We build control cabinets for pumps, fans and conveyors, whose motors are started from a distance. We need a three-pole AC contactor with one normally open auxiliary contact.

1. Duty: 4 kW motors, 9 A at 400 V, 50 Hz; one million operations without attention. Upstream 20 A fuses clear faults of up to 1 kA, so the contactor need not.
2. Control: 380 V, 50 Hz. It closes at 85% voltage with a hot coil, doesn't chatter, and opens when the voltage goes. At most 80 VA while closing and 10 VA held.
3. Wiring: supply enters above, motor leaves below. Power and auxiliary terminals take solid wire of 1 to 4 mm² or forks up to 7.5 mm wide, tighten to 0.8 N m and hold a wire against 60 N. Both coil connections are above, one of them also below.
4. Safety: 6 kV impulse, with 5.5 mm of air between poles and from them to the front; IP20 from the front; insulation round live parts to UL 94 V-0; cabinet air up to 55 °C.
5. Mounting: pressed without tools onto 35 x 7.5 mm rail to IEC 60715, and freed by screwdriver with at most 15 N; or by M4 screws, 35 mm across and 50 to 60 mm high.
6. Space: 50 mm wide, 90 mm high, 95 mm deep from the mounting plate when on the rail. Mass at most 0.4 kg.
7. Accessories: our front blocks clip under hooks, 17.4 mm over each pair and 32 mm from upper to lower tips, with three 4 mm pegs on corners of a 35.8 x 17.4 mm rectangle. Our side interlock has a 3 mm finger, 43 mm in front of the contactor's back, on the rail's centre line. Both must meet a part that moves with the contacts.
8. Testing: the position shows in front, and the contacts can be closed by hand with at most 20 N.
9. Service: the coil can be changed with a screwdriver, leaving the power wires connected.
10. Volume 200,000 a year; factory cost at most 7 euros.

# The design

## What the brief asks of the magnet and contacts

The hard case is a hot coil at 85% voltage: it must start a wide-open magnet, then beat the contact springs as they load. The hand force caps those and the return spring at 20 N in all. The other load is a 60 N pull on a wire, which acts about 55 mm in front of the rail and tries to tip the case off it.

## Contacts in front, magnet behind

| Choice | Taken | Alternative, and why it loses |
|---|---|---|
| Layout | contacts in front of the magnet, 83 mm from the plate | contacts above the magnet: 64 mm of contacts and terminals, 30 mm of coil and two 1.7 mm walls make 97 mm, over the 90 allowed |
| Coil terminals | a step behind the power terminals | all in one row: six bays of 10.6 mm make 64 mm, over 50 |
| Break | bridge with two gaps of 3.5 mm | one gap of 7 mm: the stroke grows from 5 to 8.5 mm, and a flexible lead is needed |
| Armature | E on E, with its gap inside the coil | flat armature: the gap lies at the coil's end, where more flux leaks past |
| Terminal | screw with captive arched washer | closed box clamp: takes no fork |
| Auxiliary | a fourth pole like the others | a smaller contact: its own dies and springs, against the cost aim |

## Stroke and spring forces

The carrier moves 5 mm. The tips meet after 3.5 mm, and the last 1.5 mm loads the contact springs and allows for wear.

- A contact spring of 0.35 mm wire gives 1.1 N/mm: 1.6 N on its sill, 3.2 N closed, so 1.6 N on each tip.
- The return spring gives 0.325 N/mm: 8.3 mm of squeeze makes 2.7 N open, and 13.3 mm makes 4.3 N closed.
- Closed total: 4 x 3.23 + 4.3 = 17.2 N. Twice the contact force would make 30 N, too much for the hand.

## A magnet that closes weak and holds quietly

The centre leg is 10 x 15 mm. With 8,800 turns and 96% steel in the stack, 380 / (4.44 x 50 x 8,800 x 0.000144) = 1.35 T.

A stack of 25 mm would pull harder, but adds about 10.8 cm³ of steel, or 83 g. That takes the contactor from 0.335 to 0.42 kg, over the limit, so the stack stays at 15 mm.

The outer poles meet. The fixed centre leg is ground 0.2 mm short, so that remanence can't hold the armature. That gap costs 1.35 T x 0.2 mm / μ0 = 215 ampere-turns peak, or 17 mA and 6.6 VA, most of the 10 VA allowed. A copper ring round 3.4 mm of each outer pole delays part of the flux, so that the pull never falls to zero.

The core stands on two rubber cushions, which take the closing blow.

## Arcs, air paths and 9 A

The fuses clear faults and each arc is split in two, so plain chambers will do. Leaving out splitter plates also serves the cost aim. Walls 1.2 to 1.5 mm thick part the poles. Sleeves round the carrier's columns overlap them by 2.5 mm even when pulled in, and keep the arcs from the front windows. The marker tag's clip slots end 2 mm in front of the two middle chambers, as through open slots hot gas could reach a hand at the buttons. Their catches open toward the lower end, so the slide that shapes the hooks forms them too. The upper hooks are solid, since hollows in hooks this slim would open the chambers as well.

The strip's tongue is 5 x 1.9 mm: 0.95 A/mm². The bridge has at least 3.5 mm² where its spring pip is pressed up: 2.6 A/mm². Brass carries this. Silver-nickel is needed only where arcs burn, in 16 tips that weigh about 1.4 g together, which serves the cost aim.

## Holding a wire, and holding the rail

Each strip is pressed into a groove 0.1 mm thinner than itself, and four teeth bite 0.15 mm into the sides. At 60 N they bear with 60 / (4 x 0.15 x 1.9) = 53 N/mm². If they slip by 0.2 mm, the screw's end meets the wall of its blind pocket. A drawn collar lengthens the thread from 1.9 to 3.5 mm.

The foot hooks over the rail's upper lip. A sprung latch drives a 17° wedge behind the lower one and takes up the play there. The spring gives about 7 N on the rail and 10.9 N fully drawn. An upward pull of 60 N on an upper wire loads the latch with 60 x 55.5 / 35 = 95 N. The wedge turns this into 29 N of push outward, so friction must help the spring.

## Materials and processes at 200,000 a year

| Piece | Material | Process, and what it asks |
|---|---|---|
| Base, contact housing | PA6-GF30 V0 | injection moulded with slides; draft, grooves open to the ends |
| Carrier, bobbin | PBT-GF30 V0, which takes up little water, so fits stay | injection moulded; windows straight through |
| Guards, marker tag | PA6 V0, unfilled, for the snap legs | injection moulded |
| Rail latch | acetal, for sliding | injection moulded |
| Core, armature | electrical steel M400-50A | stamped sheets, riveted, poles ground |
| Shading rings | copper | stamped in one piece, so without a joint |
| Strips, bridges, coil terminals | brass C260; silver plated, coil terminals tinned | progressive die; rounded corners |
| Tips | silver-nickel | pressed and sintered, welded on |
| Winding, tape | enamelled copper, polyester film | machine wound |
| Springs | spring steel | coiled |
| Cushions; labels | nitrile rubber; polyester film | steel-rule die |

Bought: terminal screws M3.5 x 9 and M3 x 8 with captive washers, two 2.9 x 16 tapping screws, rivets and two grooved pins.

## From bare base to closed case

1. Slide the latch with its spring into the base, and press in the pin that serves as stop and spring seat. Lay in the cushions and the core with its rings.
2. Fix the terminals to the bobbin, wind, solder and tape it, fit its screws, and lower it over the centre leg. Stand the return spring on it.
3. Pass each bridge through its cage on edge, turn it flat and add its spring. Pin the armature to the carrier.
4. Put the carrier into the housing from behind. Press in the eight strips and drive their screws.
5. Join the halves with two screws; snap on guards and tag; stick on the labels.

## Check against the brief

Two things hold up release: the shock test, and the change to the base that M4 screws at 50 mm height need.

| Need | Verdict |
|---|---|
| 1 Duty, life, fuse | to be tested |
| 2 Closing at 85% | to be tested; estimated pull 3.7 N against 2.7 open, 16 against 10 as the tips land |
| 2 Opening | to be tested, also after a million operations: the springs push with 17.2 N, but wear of the outer poles eats into the 0.2 mm gap |
| 2 Quiet; 80 and 10 VA | to be tested; estimated 66 VA closing and up to 8.8 held |
| 3 Terminals | wire and fork sizes met, though a 4 mm² wire has only 0.1 mm to spare beside the screw; 60 N and 0.8 N m to be tested, also for the latch on the rail, which needs friction above about 0.12 on wedge and runners; coil connections met, A1 and A2 above, A2 also below |
| 4 Air paths | met between poles, about 10 mm (2 x 4.6 + 1.2), and from contact spring to front, 6.9 mm (2.6 + 4.3); to be tested at the terminal screws, whose heads come within about 5.5 mm of the front when a 4 mm² wire lifts them by 2 mm |
| 4 Impulse, IP20, 55 °C | to be tested |
| 4 V-0 | the mouldings round live parts are of V-0 grades, whose UL cards must show it down to 0.8 mm, the wall of the terminal guards' skirts; to be tested for the winding's polyester tape; the acetal latch and the rubber lie away from live parts |
| 5 Mounting | rail fits; freeing to be tested, 10.9 N before friction against 15; M4 screws fit, but both must be driven at a tilt, the upper one by about 17° at 60 mm height, to be tested; missed at 50 mm, where 35° is too steep for a cross recess: the base's upper shelf or its slots must change |
| 6 Space, mass | met: 45.2 wide over the labels, 77.4 high with the latch drawn, 83 deep; 0.335 kg |
| 7 Accessories | hooks and pegs met by size, with the marker tag off; a front block can be driven by the buttons, which move with the contacts, but we need the shape of its driver from you; the interlock's finger meets the carrier's shoe and can follow it over the whole stroke, as its port reaches back to 36.5 mm (41.5 - 5), where one that ends at 40 mm would stop the carrier before the tips meet; missed with a metal finger, which comes within 4.7 mm of a coil terminal even if it only just reaches the shoe, short of the 5.5 mm for 6 kV: the finger must be plastic, which you have to confirm |
| 8 Position, hand force | position met, as the blue buttons are level with the hooks when open and 5 mm deeper when closed; force to be tested, 17.2 N before friction; the buttons sink 5 mm between hooks 16 mm apart, and a round fingertip of 17 mm is 2 x √(8.5² - 3.5²) = 15.5 mm wide 5 mm from its end, while hooks 10 mm apart would stop it after 1.6 mm; the hooks' necks are still 6.5 x 4 mm, and 60 N on one tip loads them with about 14 N/mm², little for glass-filled nylon |
| 9 Coil change | to be tested: the power wires stay on the housing, but they leave right in front of the two case screws, and the screwdriver must pass beside them; the side label spans the joint and must be slit |
| 10 Cost | not costed; served by silver-nickel in the tips only, four like poles and plain chambers |

Weak spots I accept, unless a change or test is named:

- A short knock of roughly 11 g may close the contacts, as a stiffer return spring would spoil closing at 85%. That could start a motor, and the auxiliary contact could keep it running: a shock test must show at least the 10 g for 11 ms usual for contactors, or the armature must get lighter.
- The winding takes 138 of 145 mm², so it must be laid neatly.
- The chambers are open behind, and the carrier's shield covers only the armature's middle: the switching tests must show that no arc strikes across there, or the shield must grow.
- The coil terminal that runs to both ends comes within about 5 mm of the enclosed return spring. This stays open: the impulse test must cover it, or the bobbin's rail between them must be higher.
- At 60 Hz the holding pull would barely exceed the springs.
- The 6.9 mm path suits 400 V, not 690 V.

design.py (build123d, millimetres) builds the pieces and their assembly, and ends with product, the parts list, where each made piece names the folder of its shop programs. Its other words: bodies: what moves as one, the first standing still; joins: how the copies of a body hold; joints: a tree, each at 0 in the pose drawn; after: joints that move first; stops: copies that meet at the end of a range; followers: pushed along until they touch; springs: their two ends; order: each copy with the way it comes from, and how far; show: about six seconds of the product at work; stands: false if it is held, hung or bolted down; mounted: what a wall, door or bench holds; in_place: wound, tied or threaded where it sits; yearly: how many are made in a year; spec: the ratings, loads, sizes and flows of such a product; tools: tool points with their payload; harnesses: wires and cables with their ends, holds and runs, cut to length. Part 1 of 2:

FILE: design.py
"""Three-pole AC contactor, 9 A, with one normally open auxiliary contact."""
from math import radians, tan

from build123d import *


# The pieces lie on their backs: x across, y toward the supply terminals, z from the panel to the front.
DRAFT, PLAY, WALL, THIN = 0.5, 0.2, 1.7, 1.2
WIDTH, DEPTH, TOP, BOTTOM = 45, 80, 35, 34
PITCH, BOTH = 10.6, (1, -1)
POLES = [(k - 1.5) * PITCH for k in range(4)]
RIBS = [-PITCH, 0, PITCH]
SHEET, PLATE = 1.21, 1.9  # strip for bridges and coil terminals, and for the fixed contacts

# Foot for the IEC 60715 hat rail 35 x 7.5, and slots for M4 screws at 35 x 50 to 60
RAIL_W, RAIL_Z, RAIL_SLOT, RAIL_GRIP = 35.3, 4.5, 1.2, 1.65
FOOT_W, FOOT_T, FLOOR, FOOT_Y = 43.4, 6.2, 6.5, 13.8
FIX_D, FIX_X, FIX_NEAR, FIX_MID, FIX_FAR = 4.5, 17.5, 22.5, 27.5, 30
LATCH_X, LATCH_W, RUNNER_W, LIP_Z, LATCH_TRAVEL = 5, 9, 11.6, 1.7, 2.4
NOSE_Y, NOSE_Z, WEDGE, TROUGH_Z = -15.6, 3.1, 17, 1
LOOP_X, LOOP_W, LOOP_H, LOOP_END, GUIDE_END = 9, 23, 6.5, 38.5, 27
FOOT_POCKETS = [(-3.2, 26.3, 33.5, 14), (-8, -25.8, 11, 13), (-FIX_X, -21.5, FIX_D, 4)]  # x, y, width, height
STOP_D, STOP_L, STOP_Y, STOP_Z = 2, 10, -29.5, 0.2

# Magnet
STACK, CORE_L, YOKE, MID_LEG, END_LEG, GRIND = 15, 45, 5.5, 10, 6.5, 0.1
CORE_Z, CORE_H, ARMATURE_H, MID_GAP = 7.5, 17, 21, 0.2
STROKE, OVERTRAVEL = 5, 1.5
SHADED, RING_WEB, RING_T, RING_GROOVE, RING_SINK, DENT = 3.4, 1.6, 1.52, 1.8, 2.5, 0.5
RING_Y, RING_EYE = (CORE_L - SHADED) / 2, (STACK + 2 * PLAY, SHADED + PLAY)
RING = (*[side + 2 * RING_WEB for side in RING_EYE], 1)
CUSHION_D, CUSHION_T, CUSHIONS = 5, 2.5, [(0, 12), (0, -12)]
WELL_Z = CORE_Z - CUSHION_T + 0.6  # the cushions are squeezed by a quarter
BEAM_Z = CORE_Z + CORE_H + STROKE + ARMATURE_H
PIN_D, PIN_L, PIN_DOWN, PIN_PASS = 3, 20, 2.5, 3.3
RIVET_D, RIVET_Y, RIVET_Z = 2, (CORE_L - END_LEG) / 2, (7, 11.8)
LEG_RIVETS = [(s * RIVET_Y, z) for s in BOTH for z in RIVET_Z]
CORE_RIVETS = LEG_RIVETS + [(0, 1.6 * RIVET_D)]

# Base and coil
BODY_W, BODY_Y, WAIST_W, TOWER_W = 41, 18.3, 38.2, 25
POUCH_H, POUCH_Z, DECK, SEAM = 21, 12.5, 30.5, 39
VENT_W, VENT_H, VENT_Z = 4.4, 3, (5.5, 14.5)
NICHE_W, NICHE_DEEP, NICHE_Z, FLUTE_D, FLUTE_Y = 8.5, 2, 23, 9.6, 38
SHELF, BARRIER_Z = SEAM - PLAY - SHEET, 42
END_Y, BOSS_D, PILOT_D, PILOT_Z = 29.2, 7, 2.5, 27.3
CASE_SCREWS = [(POLES[2], END_Y), (POLES[1], -END_Y)]
PILLAR_W, PILLAR_H, PILLARS = 11, 8.4, [(6.7, 29.8), (-6.7, -29.2)]
COIL_SCREWS = [(POLES[0], END_Y), (POLES[3], END_Y), (POLES[3], -END_Y)]
BORE_W, BORE_H, BUILD, WRAP_T, DECK_T = STACK + 1.2, MID_LEG + 1.2, 7.9, 0.3, 1.5
TUBE_W, TUBE_H, TUBE_R = BORE_W + 1.8, BORE_H + 1.8, 1
FLANGE_W, FLANGE_H = [side + 2 * (BUILD + WRAP_T + PLAY) for side in (TUBE_W, TUBE_H)]
COIL_Z, COIL_TOP, LEAD_IN = CORE_Z + YOKE + THIN, 32.5, 0.7
FLAG_W, FLANGE_Z = 23.8, COIL_TOP + DECK_T
PEG_D, PEG_L, PEG_HOLE, PEG_HEAD, PEG_Y = 2, 4.35, 2.2, 3.4, (16, 21.5)
BAR_X, BAR_W, PAD_W, PAD_L, LINK_W = 14.9, 4.8, 6.8, 6, 2.2
LANCE_W, LANCE_L, LANCE_Y = 2, 4.5, 7.5
PAD_X = POLES[3] - BAR_X

# Contact housing
EAR_TOP, EAR_BOTTOM, EAR_Z, RIB_Y, RIB_Z = 36.5, 33.5, 46.5, 32, 53.5
NOTCH_Z, PORT_H, PORT_Z = 37.7, 3.4, (36.5, 45.7)
ROOM_Y, LEDGE_Y, CHAMBER_Y, FRONT_Y, GUARD_Y = 23.8, 25.5, 17, 13.2, 28
CHAMBER_W, BAY_W, HEAD_W, HEAD_Z = 9.8, 9.4, 8.5, 66.5
GUARD_Z, FRONT, FRONT_T, HOOK_Z = 72, 75, 2.2, 79.5
SLEEVE_Y, SLEEVE_Z = 6.5, FRONT - STROKE - 2.5
LUG_W, LUG_Y, LUG_Z = 21, 33.5, 44.3
HOOK_X, HOOK_W, HOOK_Y, HOOK_IN, WINDOW_Y = 6.7, 4, 16, 8, 5
SOCKET, SOCKET_X, SOCKET_Y, SOCKETS = 4.3, 17.9, 8.7, [(-1, -1), (1, -1), (1, 1)]
DIMPLE, DIMPLE_Y = 6.6, 10
TAG_W, TAG_H, TAG_Y, TAG_Z = 22.4, 8, -12, DEPTH - THIN
CLIP_T, CLIP_W, CLIP_L = 0.8, 2, 5

# Contacts
STRIP_Z, STRIP_W, ROOT_W, TONGUE_W, SCREW_Y, CORNER = 60, 8.8, 6.2, 5, 21.4, 0.6
PINCH, TOOTH, TOOTH_L, TEETH = 0.05, 0.2, 1.5, (20, 23.5)
TIP_D, TIP_T, TIP_Y, CROWN_R = 4, 0.8, 8.5, 12
BRIDGE_L, BRIDGE_W, BRIDGE_WAIST, PIP_D, PIP_H = 22, 5.6, 4, 2.2, 0.6
THREAD, THREAD_PITCH, SCREW_L, COIL_THREAD, COIL_PITCH, COIL_SCREW_L = 3.5, 0.6, 9, 3, 0.5, 8
COLLAR, COIL_COLLAR = 1.6, 1.1
CLAMP_W, CLAMP_L, CLAMP_T, ARCH, COIL_ARCH, NECK_L = 7.9, 7, 0.8, 1, 0.6, 1
MAIN_SCREWS = [(x, s * SCREW_Y) for x in POLES for s in BOTH]
POCKET_D, POCKET_Z = THREAD + 2 * PLAY, STRIP_Z + ARCH + CLAMP_T - SCREW_L - 0.6
SILL = STRIP_Z + 2 * TIP_T + STROKE - OVERTRAVEL

# Springs: wire, outside diameter, active coils, free length, fitted length
RETURN_SPRING = (0.85, 21, 2, 19.3, BEAM_Z - YOKE - FLANGE_Z)
CONTACT_SPRING = (0.35, 3.6, 4, 5.8, 4.4)
LATCH_SPRING = (0.45, 3.2, 9, 11.5, 9)
ROOF = SILL + SHEET + CONTACT_SPRING[4]

# Carrier and guards
COLUMN_W, COLUMN_H, BUTTON_W, BUTTON_T, CAGE_W, WEB, WEB_Z = 8.4, 8.8, 6.2, 2.5, 4.5, 2, 73
SHOE_X, SHOE_H, SHIELD_H = 20.4, 9.1, 30
ACCESS_D, SKIRT_W, SKIRT_Z, BARB, RAMP = 6.3, 7.9, 64.5, 0.5, 0.25
CLIP_X, CLIP_Y = POLES[3] + (HEAD_W - CLIP_T) / 2 - PLAY, 25.7
APRON_Z, HOOD_Z, HOOD_NOSE, SCOOP_W, LEG_W, LEG_H = 41.8, 44.7, 60, 7, 1.2, 3
# Coil terminal guards: height, level of the scoops' floors, their places
UPPER_HOOD = (TOP, 51, [x for x, y in CASE_SCREWS + COIL_SCREWS if y > 0])
LOWER_HOOD = (BOTTOM, 49.5, [-x for x, y in CASE_SCREWS + COIL_SCREWS if y < 0])
LABEL_T, RATING, RATING_Z, SEAL, SEAL_Z = 0.15, (23, 48.5), 57.3, (15, 28), 28.5

CUT = Mode.SUBTRACT
MIDDLE = [(0, 0)]
UP = (Align.CENTER, Align.CENTER, Align.MIN)


def drafted(w, h, length, r=0, taper=DRAFT):
    """A prism along z that narrows away from its foot; round if h is None."""
    with BuildPart(mode=Mode.PRIVATE) as prism:
        with BuildSketch():
            Circle(w / 2) if h is None else RectangleRounded(w, h, r) if r else Rectangle(w, h)
        extrude(amount=length)
        if taper:
            draft(prism.faces().filter_by(Axis.Z, reverse=True), Plane.XY, taper)
    return prism.part


def boss(spots, w, h, z0, z1, mode=Mode.ADD, r=0, taper=DRAFT):
    """A boss or pocket of w x h at each spot, drafted from z0 to z1."""
    prism = drafted(w, h, abs(z1 - z0), r, taper)
    with Locations(*[(x, y, z0) for x, y in spots]):
        add(prism, rotation=(180 * (z1 < z0), 0, 0), mode=mode)


def bay(xs, w, z0, z1, y, ends=BOTH, mode=CUT, r=0, taper=DRAFT):
    """A recess, w wide from z0 to z1, at each x: it runs in from the ends as far as y."""
    prism = drafted(w, z1 - z0, EAR_TOP - y, taper=taper)
    if r:
        prism = prism.fillet(r, prism.edges().group_by(Axis.Z)[-1].filter_by(Axis.Y))
    with Locations(*[Location((x, s * EAR_TOP, (z0 + z1) / 2), (90 * s, 0, 0)) for x in xs for s in ends]):
        add(prism, mode=mode)


def base_recesses(end):
    """The corners stay open for the panel screws, under the shelves of the coil terminals; two vents lie on top."""
    with BuildPart(mode=Mode.PRIVATE) as recesses:
        bay([s * TOWER_W for s in BOTH], TOWER_W, FOOT_T, DECK - DECK_T, BODY_Y, [end], Mode.ADD, r=4)
        if end > 0:
            for z in VENT_Z:
                bay([0], VENT_W, z - VENT_H / 2, z + VENT_H / 2, TOP - 3, [end], Mode.ADD)
        else:
            bay([-TOWER_W], TOWER_W, DECK - 3, SEAM, LEDGE_Y, [end], Mode.ADD, r=3)
    return recesses.part


def make_base():
    rail_y, inside = RAIL_W / 2, TOWER_W - 2 * WALL
    with BuildPart() as base:
        # Waist with a pouch on each side, and at each end a foot and a tower
        for z in RAIL_Z, BARRIER_Z:
            boss(MIDDLE, WAIST_W, 2 * BODY_Y - 2, FLOOR, z)
        boss(MIDDLE, WIDTH, POUCH_H, POUCH_Z, DECK)
        boss(MIDDLE, WAIST_W + 0.6, POUCH_H, POUCH_Z, RAIL_Z)
        for s, end in zip(BOTH, (TOP, BOTTOM)):
            spot = [(0, s * (end + FOOT_Y) / 2)]
            boss(spot, FOOT_W, end - FOOT_Y, FLOOR, 0, r=3)
            boss([(0, s * (FOOT_Y + 3))], FOOT_W, 6, FLOOR, 0)
            boss(spot, BODY_W, end - FOOT_Y, FLOOR, SHELF)
            add(base_recesses(s), mode=CUT)
        # Barriers rise behind the housing's notches, and a lip covers the end of each coil terminal
        boss([(0, s * (FOOT_Y + ROOM_Y) / 2) for s in BOTH], WAIST_W, ROOM_Y - FOOT_Y - 1, SHELF, BARRIER_Z)
        boss([(x, y / END_Y * (END_Y + (PAD_L + THIN) / 2 + PLAY)) for x, y in COIL_SCREWS], SKIRT_W, THIN, SHELF, SHELF + SHEET)
        # Flutes let a tilted screwdriver pass the upper shelves
        boss([(s * FIX_X, FLUTE_Y) for s in BOTH], FLUTE_D, None, SEAM, DECK - 2, CUT)
        # Rooms for magnet and coil, wells for the cushions
        boss([(0, (TOP - BOTTOM) / 2)], inside, TOP + BOTTOM - 2 * WALL, SEAM, FLOOR, CUT, r=1)
        boss(MIDDLE, FLANGE_W + 1, 2 * (BODY_Y - WALL), BARRIER_Z, FLOOR, CUT, r=2)
        boss(MIDDLE, WIDTH - 2 * WALL, POUCH_H - 2 * WALL, BARRIER_Z, POUCH_Z + WALL, CUT)
        boss(MIDDLE, FLANGE_W + 1, 2 * ROOM_Y, BARRIER_Z, DECK - PLAY, CUT)
        boss([(0, (EAR_TOP - LEDGE_Y) / 2)], FLAG_W + 3 * PLAY, EAR_TOP + LEDGE_Y, SEAM, DECK - PLAY, CUT)
        boss([(0, s * RIVET_Y) for s in BOTH], STACK + 3, END_LEG + 3, FLOOR, FLOOR + YOKE)
        boss(MIDDLE, STACK + 2 * PLAY, CORE_L + 2 * PLAY, FLOOR + YOKE, FLOOR, CUT)
        boss(CUSHIONS, CUSHION_D + 3 * PLAY, None, FLOOR, WELL_Z, CUT)
        # Screw bosses, and the niche in the lower end, whose back wall runs into the pillar
        boss(PILLARS, PILLAR_W, PILLAR_H, FLOOR, PILOT_Z + THIN, r=1)
        boss(CASE_SCREWS, BOSS_D, BOSS_D, PILOT_Z, SEAM, r=1)
        boss([(POLES[2] - 1, 2.2 - BOTTOM)], NICHE_W + 6, 3, FLOOR, SEAM)
        boss([(0, 1 - BOTTOM)], LUG_W, THIN, SHELF, SEAM)
        boss([(POLES[2], -BOTTOM)], NICHE_W, 2 * NICHE_DEEP, SEAM, NICHE_Z, CUT)
        boss(CASE_SCREWS, PILOT_D, None, SEAM, PILOT_Z, CUT, taper=0)
        boss(PILLARS, PILLAR_W - 2 * WALL, PILLAR_H - 2 * WALL, RAIL_Z, PILOT_Z - WALL, CUT, r=1)
        boss(COIL_SCREWS, COIL_THREAD + SHEET + 3 * PLAY, None, SHELF, DECK, CUT)
        # Two diagonal slots and a hole for M4 panel screws
        for x, y0, y1 in (FIX_X, FIX_NEAR, FIX_FAR), (-FIX_X, -FIX_FAR, -FIX_MID):
            with BuildSketch(Plane.XY):
                with Locations((x, (y0 + y1) / 2)):
                    SlotCenterToCenter(y1 - y0, FIX_D + 0.1, rotation=90)
            extrude(amount=FLOOR, taper=DRAFT, mode=CUT)
        boss([(FIX_X, -FIX_NEAR)], FIX_D + 0.1, None, 0, FLOOR, CUT)
        # Cored feet and the channel of the latch
        for x, y, w, h in FOOT_POCKETS:
            boss([(x, y)], w, h, 0, RAIL_Z, CUT, r=1)
        boss([(LOOP_X + 2, -GUIDE_END - 5)], LOOP_W + 5, 10, 0, RAIL_Z, CUT)
        boss([(LATCH_X, -FIX_NEAR)], LATCH_W + 2 * PLAY, 12, 0, RAIL_Z, CUT)
        bay([LATCH_X], RUNNER_W + 2 * PLAY, LIP_Z, RAIL_Z, FOOT_Y, [-1], taper=0)
        boss([(LATCH_X, STOP_Y)], STOP_D + 2 * WALL, None, FLOOR, STOP_Z + STOP_L + THIN)
        boss([(LATCH_X, STOP_Y)], STOP_D, None, 0, STOP_Z + STOP_L, CUT, taper=0)
        # Recess for the IEC 60715 rail, with the fixed hook above
        with BuildSketch(Plane.YZ):
            hook_y, hook_z = rail_y - RAIL_GRIP, RAIL_Z - RAIL_SLOT
            Polygon((-rail_y - 0.05, 0), (hook_y + 1, 0), (hook_y, hook_z - 1), (hook_y, hook_z), (rail_y, hook_z), (rail_y, RAIL_Z), (-rail_y, RAIL_Z), align=None)
        extrude(amount=WIDTH, both=True, mode=CUT)
    return base.part


def make_latch():
    face, root, shoulder = RAIL_Z - PLAY, LOOP_H - LOOP_END - 1, -RAIL_W / 2 - PLAY
    trough, rise = LATCH_SPRING[4] + PLAY, (NOSE_Y - shoulder) * tan(radians(WEDGE))
    with BuildPart() as latch:
        boss([(LOOP_X - LATCH_X, LOOP_H / 2 - LOOP_END)], LOOP_W, LOOP_H, face, PLAY, r=1.5)
        boss([(LOOP_X - LATCH_X, 3.5 - LOOP_END)], LOOP_W - 6, 2, face, PLAY, CUT, r=0.8)
        # Tongue with runners; its nose has a ramp behind, and in front a wedge that the spring drives under the rail's lip
        boss([(0, (root + NOSE_Y) / 2)], LATCH_W, NOSE_Y - root, face, PLAY)
        boss([(0, (root + shoulder) / 2)], RUNNER_W, shoulder - root, face, LIP_Z + PLAY)
        with BuildSketch(Plane.YZ):
            Polygon((shoulder, NOSE_Z + rise), (NOSE_Y, NOSE_Z), (NOSE_Y, face), (shoulder, face), align=None)
            Polygon((shoulder - PLAY, 0), (NOSE_Y, 0), (NOSE_Y, NOSE_Z - 0.6), align=None)
        extrude(amount=LATCH_W, both=True, mode=CUT)
        # The trough keeps the spring compressed while the pin goes in; the ends of the slot stop on the pin
        boss([(0, STOP_Y + (STOP_D + trough) / 2 - PLAY)], LATCH_SPRING[1] + PLAY, trough, face, TROUGH_Z, CUT, taper=0)
        boss([(0, STOP_Y + LATCH_TRAVEL / 2)], STOP_D + 2 * PLAY, STOP_D + LATCH_TRAVEL, face, 0, CUT, r=(STOP_D + PLAY) / 2, taper=0)
    return latch.part


def housing_rooms():
    """What is open from behind: the armature's room and four arc chambers."""
    poles, ceiling, floor = [(x, 0) for x in POLES], GUARD_Z - 2, RIB_Z + 1.5
    with BuildPart(mode=Mode.PRIVATE) as rooms:
        # Rooms and coring
        boss(MIDDLE, 3 * PITCH + CHAMBER_W, 2 * (LEDGE_Y + PLAY), DECK, SEAM)
        boss(MIDDLE, 3 * PITCH + CHAMBER_W, 2 * ROOM_Y, DECK, RIB_Z, r=1)
        boss(poles, CHAMBER_W, 2 * ROOM_Y, DECK, floor, r=1)
        boss(poles, CHAMBER_W, 2 * (CHAMBER_Y - 1.4), DECK, ceiling, r=1)
        # Deeper only where no peg socket or clip slot lies in front
        boss([(x, FRONT_Y / 2) for x in POLES[:3]], CHAMBER_W, FRONT_Y - 2.8, DECK, FRONT - FRONT_T, r=1)
        # Sleeves round the columns keep the chambers shut toward the front over the whole stroke
        boss(MIDDLE, WIDTH, 2 * SLEEVE_Y, HOOK_Z, SLEEVE_Z, CUT)
        boss(MIDDLE, 3, WEB + 4 * PLAY, RIB_Z, WEB_Z)
        # Bosses close the pockets of the terminal screws toward the magnet
        boss([(x, s * (SCREW_Y + 1)) for x in POLES for s in BOTH], POCKET_D + 2 * THIN, POCKET_D + 2 * THIN + 2, floor, POCKET_Z - 1, CUT, r=2)
        # The lugs are cored beside the holes for the housing screws
        boss([(-0.7 * x, y) for x, y in CASE_SCREWS], 10.4, 5, SEAM, LUG_Z - WALL, r=0.8)
        boss(CASE_SCREWS, 3.3, None, SEAM, LUG_Z)
    return rooms.part


def make_housing():
    back, seat, under = DECK + PLAY, GUARD_Z - THIN, STRIP_Z - PLATE + PINCH
    with BuildPart() as housing:
        with BuildSketch(Plane.YZ) as side:
            for s, ear in zip(BOTH, (EAR_TOP, EAR_BOTTOM)):
                edge = [(0, back), (FOOT_Y - PLAY, back), (FOOT_Y, NOTCH_Z), (BODY_Y, NOTCH_Z), (BODY_Y + PLAY, back), (ear, back), (ear, EAR_Z), (RIB_Y, RIB_Z),
                        (RIB_Y, GUARD_Z - 0.4), (GUARD_Y, GUARD_Z - 0.4), (GUARD_Y, seat), (CHAMBER_Y, seat), (CHAMBER_Y, GUARD_Z), (0, GUARD_Z)]
                Polygon(*[(s * y, z) for y, z in edge][::s], align=None)
            fillet([v for v in side.vertices() if abs(v.X) >= RIB_Y], 0.8)
        extrude(amount=WIDTH / 2, both=True)
        boss(MIDDLE, WIDTH, 2 * FRONT_Y, GUARD_Z, FRONT, r=1)  # the front cover is one with the housing
        fillet(housing.edges().group_by(Axis.Z)[-1], 0.5)
        # Hooks for add-on blocks, with room for a finger between them; the lower pair carries the marker tag
        for s, tip in (1, HOOK_Z), (-1, TAG_Z):
            edge = [(HOOK_IN, GUARD_Z), (HOOK_Y + 0.5, GUARD_Z), (HOOK_Y - 1.5, FRONT), (HOOK_Y - 1.5, FRONT + 1.5), (HOOK_Y, tip - 1.5), (HOOK_Y, tip), (HOOK_IN + PLAY, tip)]
            with BuildSketch(*[Plane.YZ.offset(side * HOOK_X) for side in BOTH]):
                Polygon(*[(s * y, z) for y, z in edge][::s], align=None)
            extrude(amount=HOOK_W / 2, both=True)
        with BuildSketch(Plane.YZ):
            Polygon((DIMPLE_Y, GUARD_Z), (HOOK_Y + 0.5, GUARD_Z), (HOOK_Y - 1.5, FRONT), (DIMPLE_Y, FRONT), align=None)
            mirror(about=Plane.YZ)
        extrude(amount=HOOK_X, both=True)
        # The tag's clip slots are closed toward the chambers; the pockets for the barbs run in from the lower end
        boss([(s * (HOOK_X - (BARB + PLAY) / 2), TAG_Y) for s in BOTH], CLIP_T + BARB + 2 * PLAY, CLIP_W + 2 * PLAY, TAG_Z, GUARD_Z, CUT)
        bay([s * (HOOK_X + BARB) for s in BOTH], 3 * BARB, GUARD_Z, TAG_Z - CLIP_L + RAMP, -TAG_Y - CLIP_W / 2 - 0.5, [-1], taper=0)
        # Sockets for the blocks' pegs, and the carrier's windows
        boss([(0, DIMPLE_Y)], DIMPLE, DIMPLE, FRONT, FRONT - 1, CUT)
        boss([(sx * SOCKET_X, sy * SOCKET_Y) for sx, sy in SOCKETS], SOCKET, SOCKET, FRONT, GUARD_Z - 0.5, CUT)
        for h, z in (2 * WINDOW_Y - PLAY, GUARD_Z), (COLUMN_H + 3 * PLAY, SLEEVE_Z):
            boss([(x, 0) for x in POLES], COLUMN_W + 3 * PLAY, h, FRONT, z, CUT)
        boss(MIDDLE, 3, 2 * WINDOW_Y - PLAY, FRONT, WEB_Z, CUT)
        # From the ends: terminal bays between the ribs, which keep the clamps from turning
        bay([0], 3 * PITCH + BAY_W, DECK - 1, RIB_Z, LEDGE_Y)
        bay([0], 3 * PITCH + BAY_W, STRIP_Z, GUARD_Z - 3, RIB_Y - 1)
        bay(POLES, BAY_W, EAR_Z, HEAD_Z, LEDGE_Y)
        bay(POLES, HEAD_W, STRIP_Z - 1, FRONT, CHAMBER_Y)
        # Grooves pinch each strip at its pad and its tongue; the slot that lets its tip in vents the chamber to the end
        bay(POLES, STRIP_W + PLAY / 2, under, STRIP_Z - PINCH, CHAMBER_Y, taper=0)
        bay(POLES, ROOT_W + 2 * PLAY, under, STRIP_Z - PINCH, FRONT_Y, taper=0)
        bay(POLES, TIP_D + 2 * PLAY, under, STRIP_Z + TIP_T + PLAY, FRONT_Y, taper=0)
        bay(POLES, THREAD + PLATE + 4 * PLAY, STRIP_Z - THREAD - 2 * PLAY, STRIP_Z, SCREW_Y - 3)
        boss(MAIN_SCREWS, POCKET_D, None, under, POCKET_Z, CUT)
        bay([s * (PITCH - (BARB + PLAY) / 2) for s in BOTH], LEG_W + BARB + 2 * PLAY, HOOD_Z - PLAY, HOOD_Z + LEG_H + PLAY, ROOM_Y - 1, taper=0)
        # Lugs for the two housing screws
        with BuildSketch(Plane.XY.offset(SEAM)):
            with PolarLocations((LUG_Y + LEDGE_Y) / 2, 2, 90):
                Trapezoid(LUG_W, LUG_Y - LEDGE_Y, 89, rotation=-90)
        extrude(amount=LUG_Z - SEAM)
        # Pads keep the coil clamps from turning
        boss([(x, y / END_Y * LEDGE_Y) for x, y in COIL_SCREWS], PAD_W, 2 * (END_Y - LEDGE_Y - PLAY) - PAD_L, SEAM, LUG_Z, taper=0)
        add(housing_rooms(), mode=CUT)
        # Guides for the carrier's shoes
        boss([(sx * SHOE_X, sy * ((COLUMN_H + WALL) / 2 + PLAY)) for sx in BOTH for sy in BOTH], 2.4, WALL, SLEEVE_Z, LUG_Z)
        # Side ports, through which an interlock meets the carrier and follows its whole stroke
        boss(MIDDLE, WIDTH + 2, PORT_H, *PORT_Z, CUT, taper=0)
    return housing.part


def make_carrier():
    half, cheek, low = POLES[3] + COLUMN_W / 2, STACK / 2 + PLAY, BEAM_Z - YOKE
    # Beam, cheeks for the armature, and columns: from x to x, from z to z, and the size along y
    spans = [(-half, half, BEAM_Z, RIB_Z, COLUMN_H), (cheek, PIN_L / 2, low, RIB_Z, COLUMN_H),
             *[(x - COLUMN_W / 2, x + COLUMN_W / 2, BEAM_Z, FRONT, COLUMN_H) for x in POLES[2:]],
             # The buttons stand on narrow stems, which leave room for the drive hook of an add-on block
             (POLES[2], POLES[2] + BUTTON_W / 2, WEB_Z, HOOK_Z - 1, COLUMN_H),
             # Shoes run in the guides and drive an interlock; a shield lies between the arcs and the armature
             (half - WALL, SHOE_X, low, RIB_Z, SHOE_H), (-PITCH, PITCH, BEAM_Z + 0.5, BEAM_Z + 2, SHIELD_H)]
    button = drafted(BUTTON_W, BUTTON_T, COLUMN_H / 2, r=0.5)
    button = button.fillet(0.3, button.edges().group_by(Axis.Z)[-1])
    with BuildPart() as carrier:
        for x0, x1, z0, z1, h in spans:
            prism = drafted(x1 - x0, z1 - z0, h / 2)
            with Locations(*[Location((sx * (x0 + x1) / 2, 0, (z0 + z1) / 2), (90 * sy, 0, 0)) for sx in BOTH for sy in BOTH]):
                add(prism)
        with Locations(*[Location((x, 0, HOOK_Z - BUTTON_T / 2), (90 * s, 0, 0)) for x in POLES[1:3] for s in BOTH]):
            add(button)
        boss(MIDDLE, 3, WEB, BEAM_Z + 1, WEB_Z, taper=0)
        # A cage for each bridge, with a pip for its spring and a groove that lets it in on edge; the columns are cored
        bay(POLES, CAGE_W, SILL, ROOF, 0, taper=0)
        bay(POLES, SHEET + 2 * PLAY, SILL - 1, SILL, 0, taper=0)
        for z0, z1 in (RIB_Z - 1, SILL - 2), (ROOF + 1, FRONT - 1):
            bay(POLES, CAGE_W + THIN, z0, z1, WEB / 2)
        boss([(x, 0) for x in POLES], PIP_D + 0.4, None, ROOF, ROOF - PIP_H)
        with Locations(Location((0, 0, BEAM_Z - PIN_DOWN), (0, 90, 0))):
            Cylinder(PIN_PASS / 2, WIDTH, mode=CUT)
    return carrier.part


def lamination(height, mid_height, rivets):
    """An E with its back on the x axis."""
    window = (CORE_L - MID_LEG) / 2 - END_LEG
    with BuildSketch(mode=Mode.PRIVATE) as sheet:
        Rectangle(CORE_L, height, align=UP[1:])
        chamfer(sheet.vertices().group_by(Axis.Y)[0], 4)
        with Locations(*[(s * (MID_LEG + window) / 2, YOKE) for s in BOTH]):
            Rectangle(window, height, align=UP[1:], mode=CUT)
        with Locations((0, mid_height)):
            Rectangle(MID_LEG, height, align=UP[1:], mode=CUT)
        with Locations(*rivets):
            Circle(RIVET_D / 2 + 0.05, mode=CUT)
    return sheet.sketch


def make_core(stock=0):
    """The centre leg is ground short, so that remanence can't hold the armature."""
    sheet = lamination(CORE_H + stock, CORE_H - MID_GAP + stock, CORE_RIVETS)
    with BuildPart() as core:
        with BuildSketch(Plane.YZ):
            add(sheet)
            # A groove for each shading ring, and a notch into which it is staked
            with GridLocations(CORE_L - 2 * SHADED - RING_GROOVE, 0, 2, 1), Locations((0, CORE_H)):
                Rectangle(RING_GROOVE, 2 * RING_SINK, mode=CUT)
            with GridLocations(CORE_L + PLAY, 0, 2, 1), Locations((0, CORE_H - RING_SINK)):
                Rectangle(2 * DENT, RING_T, align=UP[1:], mode=CUT)
        extrude(amount=STACK / 2, both=True)
    return core.part


def make_armature(stock=0):
    sheet = lamination(ARMATURE_H + stock, ARMATURE_H + stock, LEG_RIVETS)
    with BuildPart() as armature:
        with BuildSketch(Plane.YZ):
            add(sheet)
            with Locations((0, PIN_DOWN)):
                Circle(PIN_D / 2, mode=CUT)
        extrude(amount=STACK / 2, both=True)
    return armature.part


def make_shading_ring(staked=True):
    with BuildPart() as ring:
        with BuildSketch():
            RectangleRounded(*RING)
            Rectangle(*RING_EYE, mode=CUT)
            if staked:
                for side, mode in (RING_EYE[1], Mode.ADD), (RING[1], CUT):
                    with Locations((0, side / 2)):
                        SlotOverall(STACK / 3, 2 * DENT, mode=mode)
        extrude(amount=RING_T)
    return ring.part


def make_cushion():
    with BuildPart() as cushion:
        Cylinder(CUSHION_D / 2, CUSHION_T, align=UP)
    return cushion.part


def make_bobbin(staked=True):
    arm_y, rail_y, posts = ROOM_Y - 0.3, LEDGE_Y - 0.3, [(x / POLES[3] * BAR_X, y / END_Y) for x, y in COIL_SCREWS]
    pegs, back = [(x, s * y) for x, s in posts for y in PEG_Y], COIL_Z - THIN
    with BuildPart() as bobbin:
        # A frame with its end between base and guard
        boss([(0, (TOP - rail_y) / 2)], FLAG_W, TOP + rail_y, COIL_TOP, LUG_Z, r=0.4)
        boss(MIDDLE, FLAG_W - 2, 2 * (TOP - THIN), LUG_Z, COIL_TOP, CUT)
        with BuildSketch(Plane.XZ.offset(-TOP)):
            with Locations((0, (DECK + COIL_TOP) / 2)):
                Trapezoid(FLAG_W - 0.8, COIL_TOP - DECK, 75, rotation=180)
        extrude(amount=THIN)
        # Its two rails part the terminals from spring and armature; the cushions press their ends against the housing
        boss(MIDDLE, FLAG_W + 1, 2 * (TOP - 2), LUG_Z, BARRIER_Z, CUT)
        boss([(0, s * (TOP - 7)) for s in BOTH], FLAG_W + 1, 10, LUG_Z, SEAM, CUT)
        # Tube and flanges
        boss(MIDDLE, TUBE_W, TUBE_H, COIL_Z, COIL_TOP, r=TUBE_R, taper=0)
        for z0, z1 in (COIL_Z, back), (COIL_TOP, FLANGE_Z):
            boss(MIDDLE, FLANGE_W, FLANGE_H, z0, z1, r=BUILD, taper=0)
        # Arms with posts and pegs for the terminals, and a seat for the return spring
        arm = (FLANGE_W - FLAG_W) / 2 + THIN
        boss([(s * (FLANGE_W - arm) / 2, 0) for s in BOTH], arm, 2 * arm_y, COIL_TOP, FLANGE_Z, taper=0)
        boss([(x, s * sum(PEG_Y) / 2) for x, s in posts], 3, 8.8, FLANGE_Z, SHELF, r=0.5)
        if staked:
            boss(pegs, PEG_HOLE, None, SHELF, SHELF + SHEET, taper=0)
            boss(pegs, PEG_HEAD, None, SHELF + SHEET, SHELF + SHEET + PEG_D / 2, taper=0)
        else:
            boss(pegs, PEG_D, None, SHELF, SHELF + PEG_L, taper=0)
        with BuildSketch(Plane.XY.offset(FLANGE_Z)):
            Circle(RETURN_SPRING[1] / 2 + THIN)
            Circle(RETURN_SPRING[1] / 2 + PLAY, mode=CUT)
        extrude(amount=DECK_T)
        # A notch for each lead, and a groove that takes the start down to the tube, clear of the layers
        boss([(s * FLANGE_W / 2, 0) for s in BOTH], 6, 2.4, COIL_TOP, FLANGE_Z, CUT, r=1, taper=0)
        boss([(-(FLANGE_W + TUBE_W) / 4, 0)], (FLANGE_W - TUBE_W) / 2, THIN, COIL_TOP, COIL_TOP + LEAD_IN, CUT, taper=0)
        # The bore fits the fixed core, and is wider where the armature runs
        for z, less in (back, 3 * PLAY), (FLANGE_Z, 0):
            boss(MIDDLE, BORE_W - less, BORE_H - less, z, (back + FLANGE_Z) / 2, CUT)
    return bobbin.part


def layers(inner, outer):
    """What is wound on the bobbin between two heights above its tube."""
    with BuildPart() as wound:
        with BuildSketch():
            for build, mode in (outer, Mode.ADD), (inner, CUT):
                RectangleRounded(TUBE_W + 2 * build, TUBE_H + 2 * build, TUBE_R + build, mode=mode)
        extrude(amount=COIL_TOP - COIL_Z)
    return wound.part


def make_winding():
    return layers(0, BUILD)


def make_coil_tape():
    return layers(BUILD, BUILD + WRAP_T)


def mirrored(half):
    """The corners of an outline, from those to the right of the y axis; a corner that ends in 0 stays sharp."""
    return half + [(-x, *rest) for x, *rest in half[::-1]]


def doubled(quarter):
    """The right half of an outline that is alike at both ends."""
    return [(x, -y) for x, y in quarter[::-1]] + quarter


COIL_END = [(BAR_W / 2, LANCE_Y - 2.5), (BAR_W / 2, ROOM_Y), (PAD_X + PAD_W / 2, LEDGE_Y), (PAD_X + PAD_W / 2, END_Y + PAD_L / 2), (-BAR_W / 2, END_Y + PAD_L / 2)]
A1_OUTLINE = [(BAR_W / 2, LANCE_Y - 2.5)] + [(-x, y) for x, y in COIL_END[::-1]]
A2_OUTLINE = doubled([(LINK_W - BAR_W / 2, PORT_H / 2 + 1)] + COIL_END)
STRIP_TEETH = [corner for y in TEETH for corner in ((STRIP_W / 2, y - TOOTH_L, 0), (STRIP_W / 2 + TOOTH, y, 0), (STRIP_W / 2, y, 0))]
STRIP_OUTLINE = mirrored([(TONGUE_W / 2, TIP_Y - 2.5), (TONGUE_W / 2, TIP_Y + 2), (ROOT_W / 2, FRONT_Y), (ROOT_W / 2, CHAMBER_Y + PLAY),
                          (STRIP_W / 2, CHAMBER_Y + PLAY), *STRIP_TEETH, (STRIP_W / 2, LEDGE_Y)])
BRIDGE_OUTLINE = mirrored(doubled([(BRIDGE_WAIST / 2, COLUMN_H / 2), (BRIDGE_W / 2, COLUMN_H / 2 + 0.6), (BRIDGE_W / 2, BRIDGE_L / 2)]))


def stamping(outline, thickness, thread=0, collars=(), collar_h=0):
    """A flat blank; drawn collars give its threads their length."""
    with BuildPart(mode=Mode.PRIVATE) as blank:
        with BuildSketch() as flat:
            Polygon(*outline, align=None)
            fillet([flat.vertices().sort_by_distance(corner)[0] for corner in outline if len(corner) == 2], CORNER)
        extrude(amount=thickness)
        for x, y in collars:
            with Locations((x, y, -collar_h)):
                Cylinder((thread + thickness) / 2, collar_h, align=UP)
                Hole(thread / 2)
    return blank.part


def coil_terminal(outline, side, ends):
    blank = stamping(outline, SHEET, COIL_THREAD, [(side * PAD_X, s * END_Y) for s in ends], COIL_COLLAR)
    with BuildPart() as terminal:
        add(blank)
        with Locations(*[(0, s * y) for s in ends for y in PEG_Y]):
            Hole(PEG_HOLE / 2)
        # The winding's end is wrapped round a lanced tag and soldered at its tip
        boss([(0, LANCE_Y + LANCE_L / 2)], LANCE_W, LANCE_L, 0, SHEET, CUT, taper=0)
        boss([(0, LANCE_Y)], LANCE_W, SHEET, 0, SHEET / 2 + LANCE_L, taper=0)
    return terminal.part


def make_coil_terminal_a1():
    return coil_terminal(A1_OUTLINE, -1, [1])


def make_coil_terminal_a2():
    return coil_terminal(A2_OUTLINE, 1, BOTH)


def make_contact_strip():
    """It is pressed into its groove, where four teeth bite against the pull of the wire."""
    return stamping(STRIP_OUTLINE, PLATE, THREAD, [(0, SCREW_Y)], COLLAR)


def make_contact_bridge():
    blank = stamping(BRIDGE_OUTLINE, SHEET)
    with BuildPart() as bridge:
        add(blank)
        # A half-sheared pip locates the spring
        Cylinder(PIP_D / 2, SHEET + PIP_H, align=UP)
        Cylinder(PIP_D / 2, PIP_H, align=UP, mode=CUT)
    return bridge.part


def make_contact_tip():
    with BuildPart() as tip:
        Cylinder(TIP_D / 2, 2 * TIP_T, align=UP)
        with Locations((0, 0, TIP_T - CROWN_R)):
            Sphere(CROWN_R, mode=Mode.INTERSECT)
    return tip.part


def barbed(x, thickness, root, catch, ramp=0):
    """The corners of a snap leg that hangs from root, with its barb outward; with a ramp, it can be pulled out again."""
    x0, x1, end = x - thickness / 2, x + thickness / 2, catch - 1.6
    return [(x0, root), (x0, end), (x1 - PLAY, end), (x1 + BARB, catch - 0.3), (x1 + BARB, catch), (x1, catch + ramp), (x1, root)]


def make_terminal_guard():
    seat, edge = GUARD_Z - THIN, GUARD_Y - 0.1
    screws = [(x, SCREW_Y) for x in POLES]
    with BuildPart() as guard:
        boss([(0, (GUARD_Y + CHAMBER_Y) / 2)], WIDTH, GUARD_Y - CHAMBER_Y - PLAY, seat, GUARD_Z, r=0.4)
        boss(screws, SKIRT_W, None, seat, HEAD_Z + 0.5)
        boss([(x, edge - THIN / 2) for x in POLES], SKIRT_W, THIN, seat, SKIRT_Z)
        boss(screws, ACCESS_D, None, GUARD_Z, HEAD_Z, CUT)
        # Two legs, slit from the skirts, snap behind the beads of the side walls
        boss([(s * CLIP_X, edge) for s in BOTH], CLIP_T + 2, 3 * THIN, SKIRT_Z, seat, CUT)
        with BuildSketch(Plane.XZ.offset(-CLIP_Y)):
            Polygon(*barbed(CLIP_X, CLIP_T, seat, HEAD_Z - 0.3), align=None)
            mirror(about=Plane.YZ)
        extrude(amount=CLIP_W, dir=(0, 1, 0))
    return guard.part


def hood_section(top, inset=0):
    """The curved side view of a coil terminal guard, or of the room under it."""
    with BuildSketch(Plane.YZ, mode=Mode.PRIVATE) as section:
        with BuildLine():
            arc = ThreePointArc((top - inset, HOOD_Z), (top - 2.5 - inset, RIB_Z - inset / 2), (LEDGE_Y + PLAY - inset / 2, HOOD_NOSE - inset))
            Polyline(arc @ 1, (LEDGE_Y - inset, HOOD_Z), arc @ 0)
        make_face()
    return section.sketch


def hood(top, floor, scoops):
    """The outside of a coil terminal guard: slotted for the ribs, scooped for the screwdriver."""
    section = hood_section(top)
    with BuildPart(mode=Mode.PRIVATE) as body:
        extrude(section, WIDTH / 2, both=True)
        boss([(0, LEDGE_Y + 10)], 3 * PITCH + BAY_W - 0.7, 20, HOOD_Z, HOOD_NOSE, Mode.INTERSECT)
        boss([(x, LEDGE_Y) for x in RIBS], 1.9, 20, HOOD_NOSE, RIB_Z - 0.4, CUT)
        boss([(x, LEDGE_Y) for x in RIBS], 1.9, 2 * (top - 3.6 - LEDGE_Y), HOOD_NOSE, HOOD_Z, CUT)
        boss([(x, END_Y + 7) for x in scoops], SCOOP_W, 20, HOOD_NOSE, floor, CUT, r=3.2)
    return body.part


def coil_guard(top, floor, scoops):
    outside, rooms = hood(top, floor, scoops), [hood_section(BOTTOM if x in scoops else top, THIN) for x in POLES]
    with BuildPart() as guard:
        add(outside)
        for x, room in zip(POLES, rooms):
            with BuildPart(mode=CUT):
                extrude(Pos(x) * room, (PITCH - LEG_W) / 2, both=True)
                if x in scoops:
                    split(bisect_by=Plane.XY.offset(floor - 2), keep=Keep.BOTTOM)
        # The holes lie a little outward of the screws, as the screwdriver leans to pass the terminal guard
        boss([(x, END_Y + 2 * PLAY) for x in scoops], ACCESS_D, None, floor, HOOD_Z, CUT, taper=0)
        # Two legs snap through the housing's end wall
        with BuildSketch(Plane.XY.offset(HOOD_Z)):
            Polygon(*barbed(PITCH, LEG_W, top - 3, ROOM_Y - 2 * PLAY, RAMP), align=None)
            mirror(about=Plane.YZ)
        extrude(amount=LEG_H, dir=(0, 0, 1))
        # Aprons keep a finger off the coil screws and let the wire pass
        boss([(s * (POLES[3] + PLAY), BOTTOM - THIN / 2) for s in BOTH], SKIRT_W, THIN, HOOD_Z, APRON_Z)
    return guard.part


def make_upper_coil_guard():
    return coil_guard(*UPPER_HOOD)


def make_lower_coil_guard():
    return coil_guard(*LOWER_HOOD)


def make_marker_tag():
    with BuildPart() as tag:
        boss(MIDDLE, TAG_W, TAG_H, 0, THIN, r=0.4)
        boss([(s * (HOOK_X - (HOOK_W + CLIP_W) / 2 - PLAY), (THIN - TAG_H) / 2) for s in BOTH], CLIP_W, THIN, 0, -THIN)
        # Two clips snap into the lower hooks
        with BuildSketch(Plane.XZ):
            Polygon(*barbed(HOOK_X, CLIP_T, 0, -CLIP_L, RAMP), align=None)
            mirror(about=Plane.YZ)
        extrude(amount=CLIP_W / 2, both=True)
    return tag.part


def label(size):
    with BuildPart() as film:
        with BuildSketch():
            RectangleRounded(*size, CORNER)
        extrude(amount=LABEL_T)
    return film.part


def make_rating_label():
    return label(RATING)


def make_side_label():
    return label(SEAL)


def spring(wire, outer, coils, free, fitted):
    with BuildPart() as coil:
        Cylinder(outer / 2, fitted, align=UP)
        Hole(outer / 2 - wire)
    return coil.part


def make_return_spring():
    return spring(*RETURN_SPRING)


def make_contact_spring():
    return spring(*CONTACT_SPRING)


def make_latch_spring():
    return spring(*LATCH_SPRING)


def pan_screw(d, length, head_d, head_h, point, slot=0, neck=0):
    with BuildPart(mode=Mode.PRIVATE) as screw:
        Cylinder(head_d / 2, head_h, align=UP)
        fillet(screw.edges().sort_by(Axis.Z)[-1], head_h / 2)
        Cylinder(d / 2, length, rotation=(180, 0, 0), align=UP)
        chamfer(screw.edges().sort_by(Axis.Z)[0], point)
        with BuildSketch(Plane.XZ, Plane.YZ):
            Polygon((-0.6, 0.6), (0.6, 0.6), (0.33 * head_d, head_h), (-0.33 * head_d, head_h), align=None)
        extrude(amount=0.45, both=True, mode=CUT)
        if slot:
            boss(MIDDLE, head_d + 1, 0.9, head_h, head_h - slot, CUT, taper=0)
        if neck:
            with BuildSketch():
                Circle(d)
                Circle(neck / 2, mode=CUT)
            extrude(amount=-NECK_L, mode=CUT)
    return screw.part


def make_terminal_screw():
    return pan_screw(THREAD, SCREW_L, 7, 2.6, 0.4, slot=1, neck=THREAD - THREAD_PITCH)


def make_coil_screw():
    return pan_screw(COIL_THREAD, COIL_SCREW_L, 5.6, 2.4, 0.35, neck=COIL_THREAD - COIL_PITCH)


def clamp(width, length, arch, neck):
    """An arched square washer, captive on the neck of its screw: it rises with it, and gathers the wire toward the shank."""
    under = [(width / 2, 0), (width / 2 - 0.3, 0), (width / 2 - 1.8, arch)]
    over = [(width / 2, CLAMP_T), (width / 2 - 1.5, arch + CLAMP_T)]
    with BuildPart() as washer:
        with BuildSketch(Plane.XZ) as section:
            Polygon(*mirrored(under[::-1] + over), align=None)
            fillet(section.vertices().filter_by_position(Axis.X, 1 - width / 2, width / 2 - 1), 2)
        extrude(amount=length / 2, both=True)
        Hole((neck + PLAY) / 2)
    return washer.part


def make_clamp_washer():
    return clamp(CLAMP_W, CLAMP_L, ARCH, THREAD - THREAD_PITCH)


def make_coil_clamp_washer():
    return clamp(PAD_W, PAD_L, COIL_ARCH, COIL_THREAD - COIL_PITCH)


def make_housing_screw():
    return pan_screw(2.9, 16, 5.5, 2.4, 1.1)


def make_rivet():
    with BuildPart() as rivet:
        with Locations((0, 0, -STACK / 2)):
            Cylinder(1.75, STACK + 2.4)
            fillet(rivet.edges().filter_by(GeomType.CIRCLE), 1.1)
            Cylinder(2, STACK, mode=CUT)
            Cylinder(RIVET_D / 2, STACK)
    return rivet.part


def grooved_pin(d, length, grooved):
    with BuildPart() as pin:
        Cylinder(d / 2, length, align=UP)
        chamfer(pin.edges().filter_by(GeomType.CIRCLE), 0.3)
        with Locations((0, 0, length / 2)), PolarLocations(d / 2, 3):
            Box(0.3, 0.3, grooved, rotation=(0, 0, 45), mode=CUT)
    return pin.part


def make_armature_pin():
    """Its middle, 3.2 at most over the grooves, passes the carrier's cheek and grips the armature."""
    return grooved_pin(PIN_D, PIN_L, PIN_L / 3)


def make_latch_pin():
    return grooved_pin(STOP_D, STOP_L, STOP_L)


def at(x=0, y=0, z=0, turn=(0, 0, 0)):
    """A place in the upright product."""
    return Location((0, 0, LOOP_END), (90, 0, 0)) * Location((x, y, z), turn)


def point(x, y, z):
    return [x, -z, y + LOOP_END]

HALF_TURN, FLIP, ACROSS = (0, 0, 180), (180, 0, 0), (0, 90, 0)
LATCH_SEAT = (LATCH_X, STOP_Y + STOP_D / 2, TROUGH_Z + LATCH_SPRING[1] / 2 + 0.1)

if __name__ == "__main__":
    strip, tip, bridge, contact_spring = make_contact_strip(), make_contact_tip(), make_contact_bridge(), make_contact_spring()
    washer, coil_washer = make_clamp_washer(), make_coil_clamp_washer()
    screw, coil_screw, housing_screw = make_terminal_screw(), make_coil_screw(), make_housing_screw()
    cushion, ring, guard, rivet = make_cushion(), make_shading_ring(), make_terminal_guard(), make_rivet()
    assembly = Compound(children=[
        at() * make_base(),  # Base-1
        at() * make_housing(),  # Contact housing-1
        at(LATCH_X) * make_latch(),  # Rail latch-1
        at(*LATCH_SEAT, (-90, 0, 0)) * make_latch_spring(),  # Latch spring-1
        at(LATCH_X, STOP_Y, STOP_Z) * make_latch_pin(),  # Latch pin-1
        *[at(x, y, WELL_Z) * cushion for x, y in CUSHIONS],  # Core cushion
        at(z=CORE_Z) * make_core(),  # Fixed core-1
        *[at(0, s * RING_Y, CORE_Z + CORE_H - RING_SINK, (0, 0, 90 - 90 * s)) * ring for s in BOTH],  # Shading ring
        *[at(STACK / 2, y, CORE_Z + z, ACROSS) * rivet for y, z in CORE_RIVETS],  # Core rivet
        at() * make_bobbin(),  # Bobbin-1
        at(z=COIL_Z) * make_winding(),  # Winding-1
        at(z=COIL_Z) * make_coil_tape(),  # Coil tape-1
        at(-BAR_X, 0, SHELF) * make_coil_terminal_a1(),  # Coil terminal A1-1
        at(BAR_X, 0, SHELF) * make_coil_terminal_a2(),  # Coil terminal A2-1
        at(z=FLANGE_Z) * make_return_spring(),  # Return spring-1
        at() * make_carrier(),  # Contact carrier-1
        at(0, 0, BEAM_Z, FLIP) * make_armature(),  # Armature-1
        *[at(STACK / 2, y, BEAM_Z - z, ACROSS) * rivet for y, z in LEG_RIVETS],  # Armature rivet
        at(-PIN_L / 2, 0, BEAM_Z - PIN_DOWN, ACROSS) * make_armature_pin(),  # Armature pin-1
        *[at(x, 0, SILL) * bridge for x in POLES],  # Contact bridge
        *[at(x, 0, SILL + SHEET) * contact_spring for x in POLES],  # Contact spring
        *[at(x, s * TIP_Y, SILL, FLIP) * tip for x in POLES for s in BOTH],  # Moving tip
        *[at(x, 0, STRIP_Z - PLATE, (0, 0, 90 - 90 * s)) * strip for x in POLES for s in BOTH],  # Contact strip
        *[at(x, s * TIP_Y, STRIP_Z) * tip for x in POLES for s in BOTH],  # Fixed tip
        *[at(x, y, STRIP_Z) * washer for x, y in MAIN_SCREWS],  # Clamp washer
        *[at(x, y, STRIP_Z + ARCH + CLAMP_T) * screw for x, y in MAIN_SCREWS],  # Terminal screw
        *[at(x, y, SHELF + SHEET) * coil_washer for x, y in COIL_SCREWS],  # Coil clamp washer
        *[at(x, y, SHELF + SHEET + COIL_ARCH + CLAMP_T) * coil_screw for x, y in COIL_SCREWS],  # Coil screw
        *[at(x, y, LUG_Z) * housing_screw for x, y in CASE_SCREWS],  # Housing screw
        at() * guard,  # Terminal guard-1
        at(turn=HALF_TURN) * guard,  # Terminal guard-2
        at() * make_upper_coil_guard(),  # Upper coil guard-1
        at(turn=HALF_TURN) * make_lower_coil_guard(),  # Lower coil guard-1
        at(0, TAG_Y, TAG_Z) * make_marker_tag(),  # Marker tag-1
        at(WIDTH / 2, 0, RATING_Z, ACROSS) * make_rating_label(),  # Rating label-1
        at(WIDTH / 2, 0, SEAL_Z, ACROSS) * make_side_label(),  # Side label-1
    ])

BLACK, BLUE, WHITE = "#2b2b2d plastic", "#1f4596 plastic", "#d2d3cf plastic"
FORE, BACK, ABOVE, BELOW, RIGHT = [0, -1, 0], [0, 1, 0], [0, 0, 1], [0, 0, -1], [1, 0, 0]
NUMBERED = list(enumerate(POLES, 1))
LEAD_X = TUBE_W / 2 + BUILD - 1
MAIN_SEMS = {"bought": "terminal screw M3.5 x 9, pan head, cross recess and slot, with captive square clamp washer", "material": "steel", "finish": "#8c8448 zinc steel"}
COIL_SEMS = {**MAIN_SEMS, "bought": "terminal screw M3 x 8, pan head, cross recess, with captive square clamp washer"}


def made(folder, material, finish, **flags):
    return {"folder": folder, "material": material, "finish": finish, **flags}


def male(d, pitch, length):
    return [{"male": True, "d": d, "pitch": pitch, "from": [0, 0, -NECK_L], "to": [0, 0, -length]}]


def copies(name, first, last):
    return [f"{name}-{n}" for n in range(first, last + 1)]


def put(names, way=FORE, travel=30):
    return {"put": [names] if isinstance(names, str) else names, "from": way, "travel": travel}


def bridge_steps(n, x):
    """A bridge goes through its cage on edge and is turned flat, so that its ears keep it there."""
    return [{"group": f"bridge {n}", "steps": [{"put": [f"Contact bridge-{n}"]}, put(copies("Moving tip", 2 * n - 1, 2 * n), BACK, 5)]},
            {"put": [f"@bridge {n}"], "turn": {"at": point(x - 1.7, 0, SILL + 1.3), "axis": BELOW, "angle": 90}, "path": [[1, 0.9, 0], [0, 0, 25]]},
            put(f"Contact spring-{n}", ABOVE, 20)]


def strip_steps(n):
    return [{"group": f"strip {n}", "steps": [{"put": [f"Contact strip-{n}"]}, put(f"Fixed tip-{n}", FORE, 5)]}, put(f"@strip {n}", ABOVE if n % 2 else BELOW, 35)]


product = {
    "name": "Three-pole AC contactor, 9 A",
    "yearly": 200000,
    "pieces": {
        "Base": made("base", "PA6-GF30 V0", BLACK),
        "Contact housing": made("housing", "PA6-GF30 V0", BLACK),
        "Contact carrier": made("carrier", "PBT-GF30 V0", BLUE),
        "Bobbin": made("bobbin", "PBT-GF30 V0", "#2f6fa8 plastic", set=True),
        "Terminal guard": made("terminal_guard", "PA6 V0", WHITE),
        "Upper coil guard": made("upper_coil_guard", "PA6 V0", WHITE),
        "Lower coil guard": made("lower_coil_guard", "PA6 V0", WHITE),
        "Marker tag": made("marker_tag", "PA6 V0", WHITE),
        "Rail latch": made("latch", "acetal (POM)", "white plastic"),
        "Fixed core": made("core", "electrical steel M400-50A", "steel"),
        "Armature": made("armature", "electrical steel M400-50A", "steel"),
        "Shading ring": made("shading_ring", "copper ETP", "copper", set=True),
        "Core cushion": made("cushion", "rubber NBR", "black rubber"),
        "Winding": made("winding", "copper winding", "copper"),
        "Coil tape": made("coil_tape", "insulation winding", "yellow plastic"),
        "Coil terminal A1": made("coil_terminal_a1", "brass C260", "tin"),
        "Coil terminal A2": made("coil_terminal_a2", "brass C260", "tin"),
        "Contact strip": made("contact_strip", "brass C260", "silver"),
        "Contact bridge": made("contact_bridge", "brass C260", "silver"),
        "Fixed tip": made("contact_tip", "silver contact AgNi", "silver"),
        "Moving tip": made("contact_tip", "silver contact AgNi", "silver"),
        "Return spring": made("return_spring", "spring steel", "steel"),
        "Contact spring": made("contact_spring", "spring steel", "steel"),
        "Latch spring": made("latch_spring", "spring steel", "steel"),
        "Rating label": made("rating_label", "polyester film", "white plastic"),
        "Side label": made("side_label", "polyester film", "white plastic"),
        "Terminal screw": {**MAIN_SEMS, "grams": 1.1, "threads": male(THREAD, THREAD_PITCH, SCREW_L)},
        "Clamp washer": {**MAIN_SEMS, "grams": 0.3},
        "Coil screw": {**COIL_SEMS, "grams": 0.8, "threads": male(COIL_THREAD, COIL_PITCH, COIL_SCREW_L)},
        "Coil clamp washer": {**COIL_SEMS, "grams": 0.2},
        "Housing screw": {"bought": "TAPPING 2.9x16", "finish": "blackened steel"},
        "Core rivet": {"bought": "RIVET 2x15"},
        "Armature rivet": {"bought": "RIVET 2x15"},
        "Armature pin": {"bought": "grooved pin ISO 8742 3 x 20, third-length centre grooves", "material": "steel", "finish": "zinc steel", "grams": 1.1},
        "Latch pin": {"bought": "grooved pin ISO 8740 2 x 10, full-length grooves", "material": "steel", "finish": "zinc steel", "grams": 0.25},
    },
    "bodies": {"frame": ["Base-1"], "carrier": ["Contact carrier-1", "Armature-1", "Armature pin-1", *copies("Armature rivet", 1, 4)], "latch": ["Rail latch-1"],
               **{f"bridge {n}": [f"Contact bridge-{n}", *copies("Moving tip", 2 * n - 1, 2 * n)] for n, x in NUMBERED}},
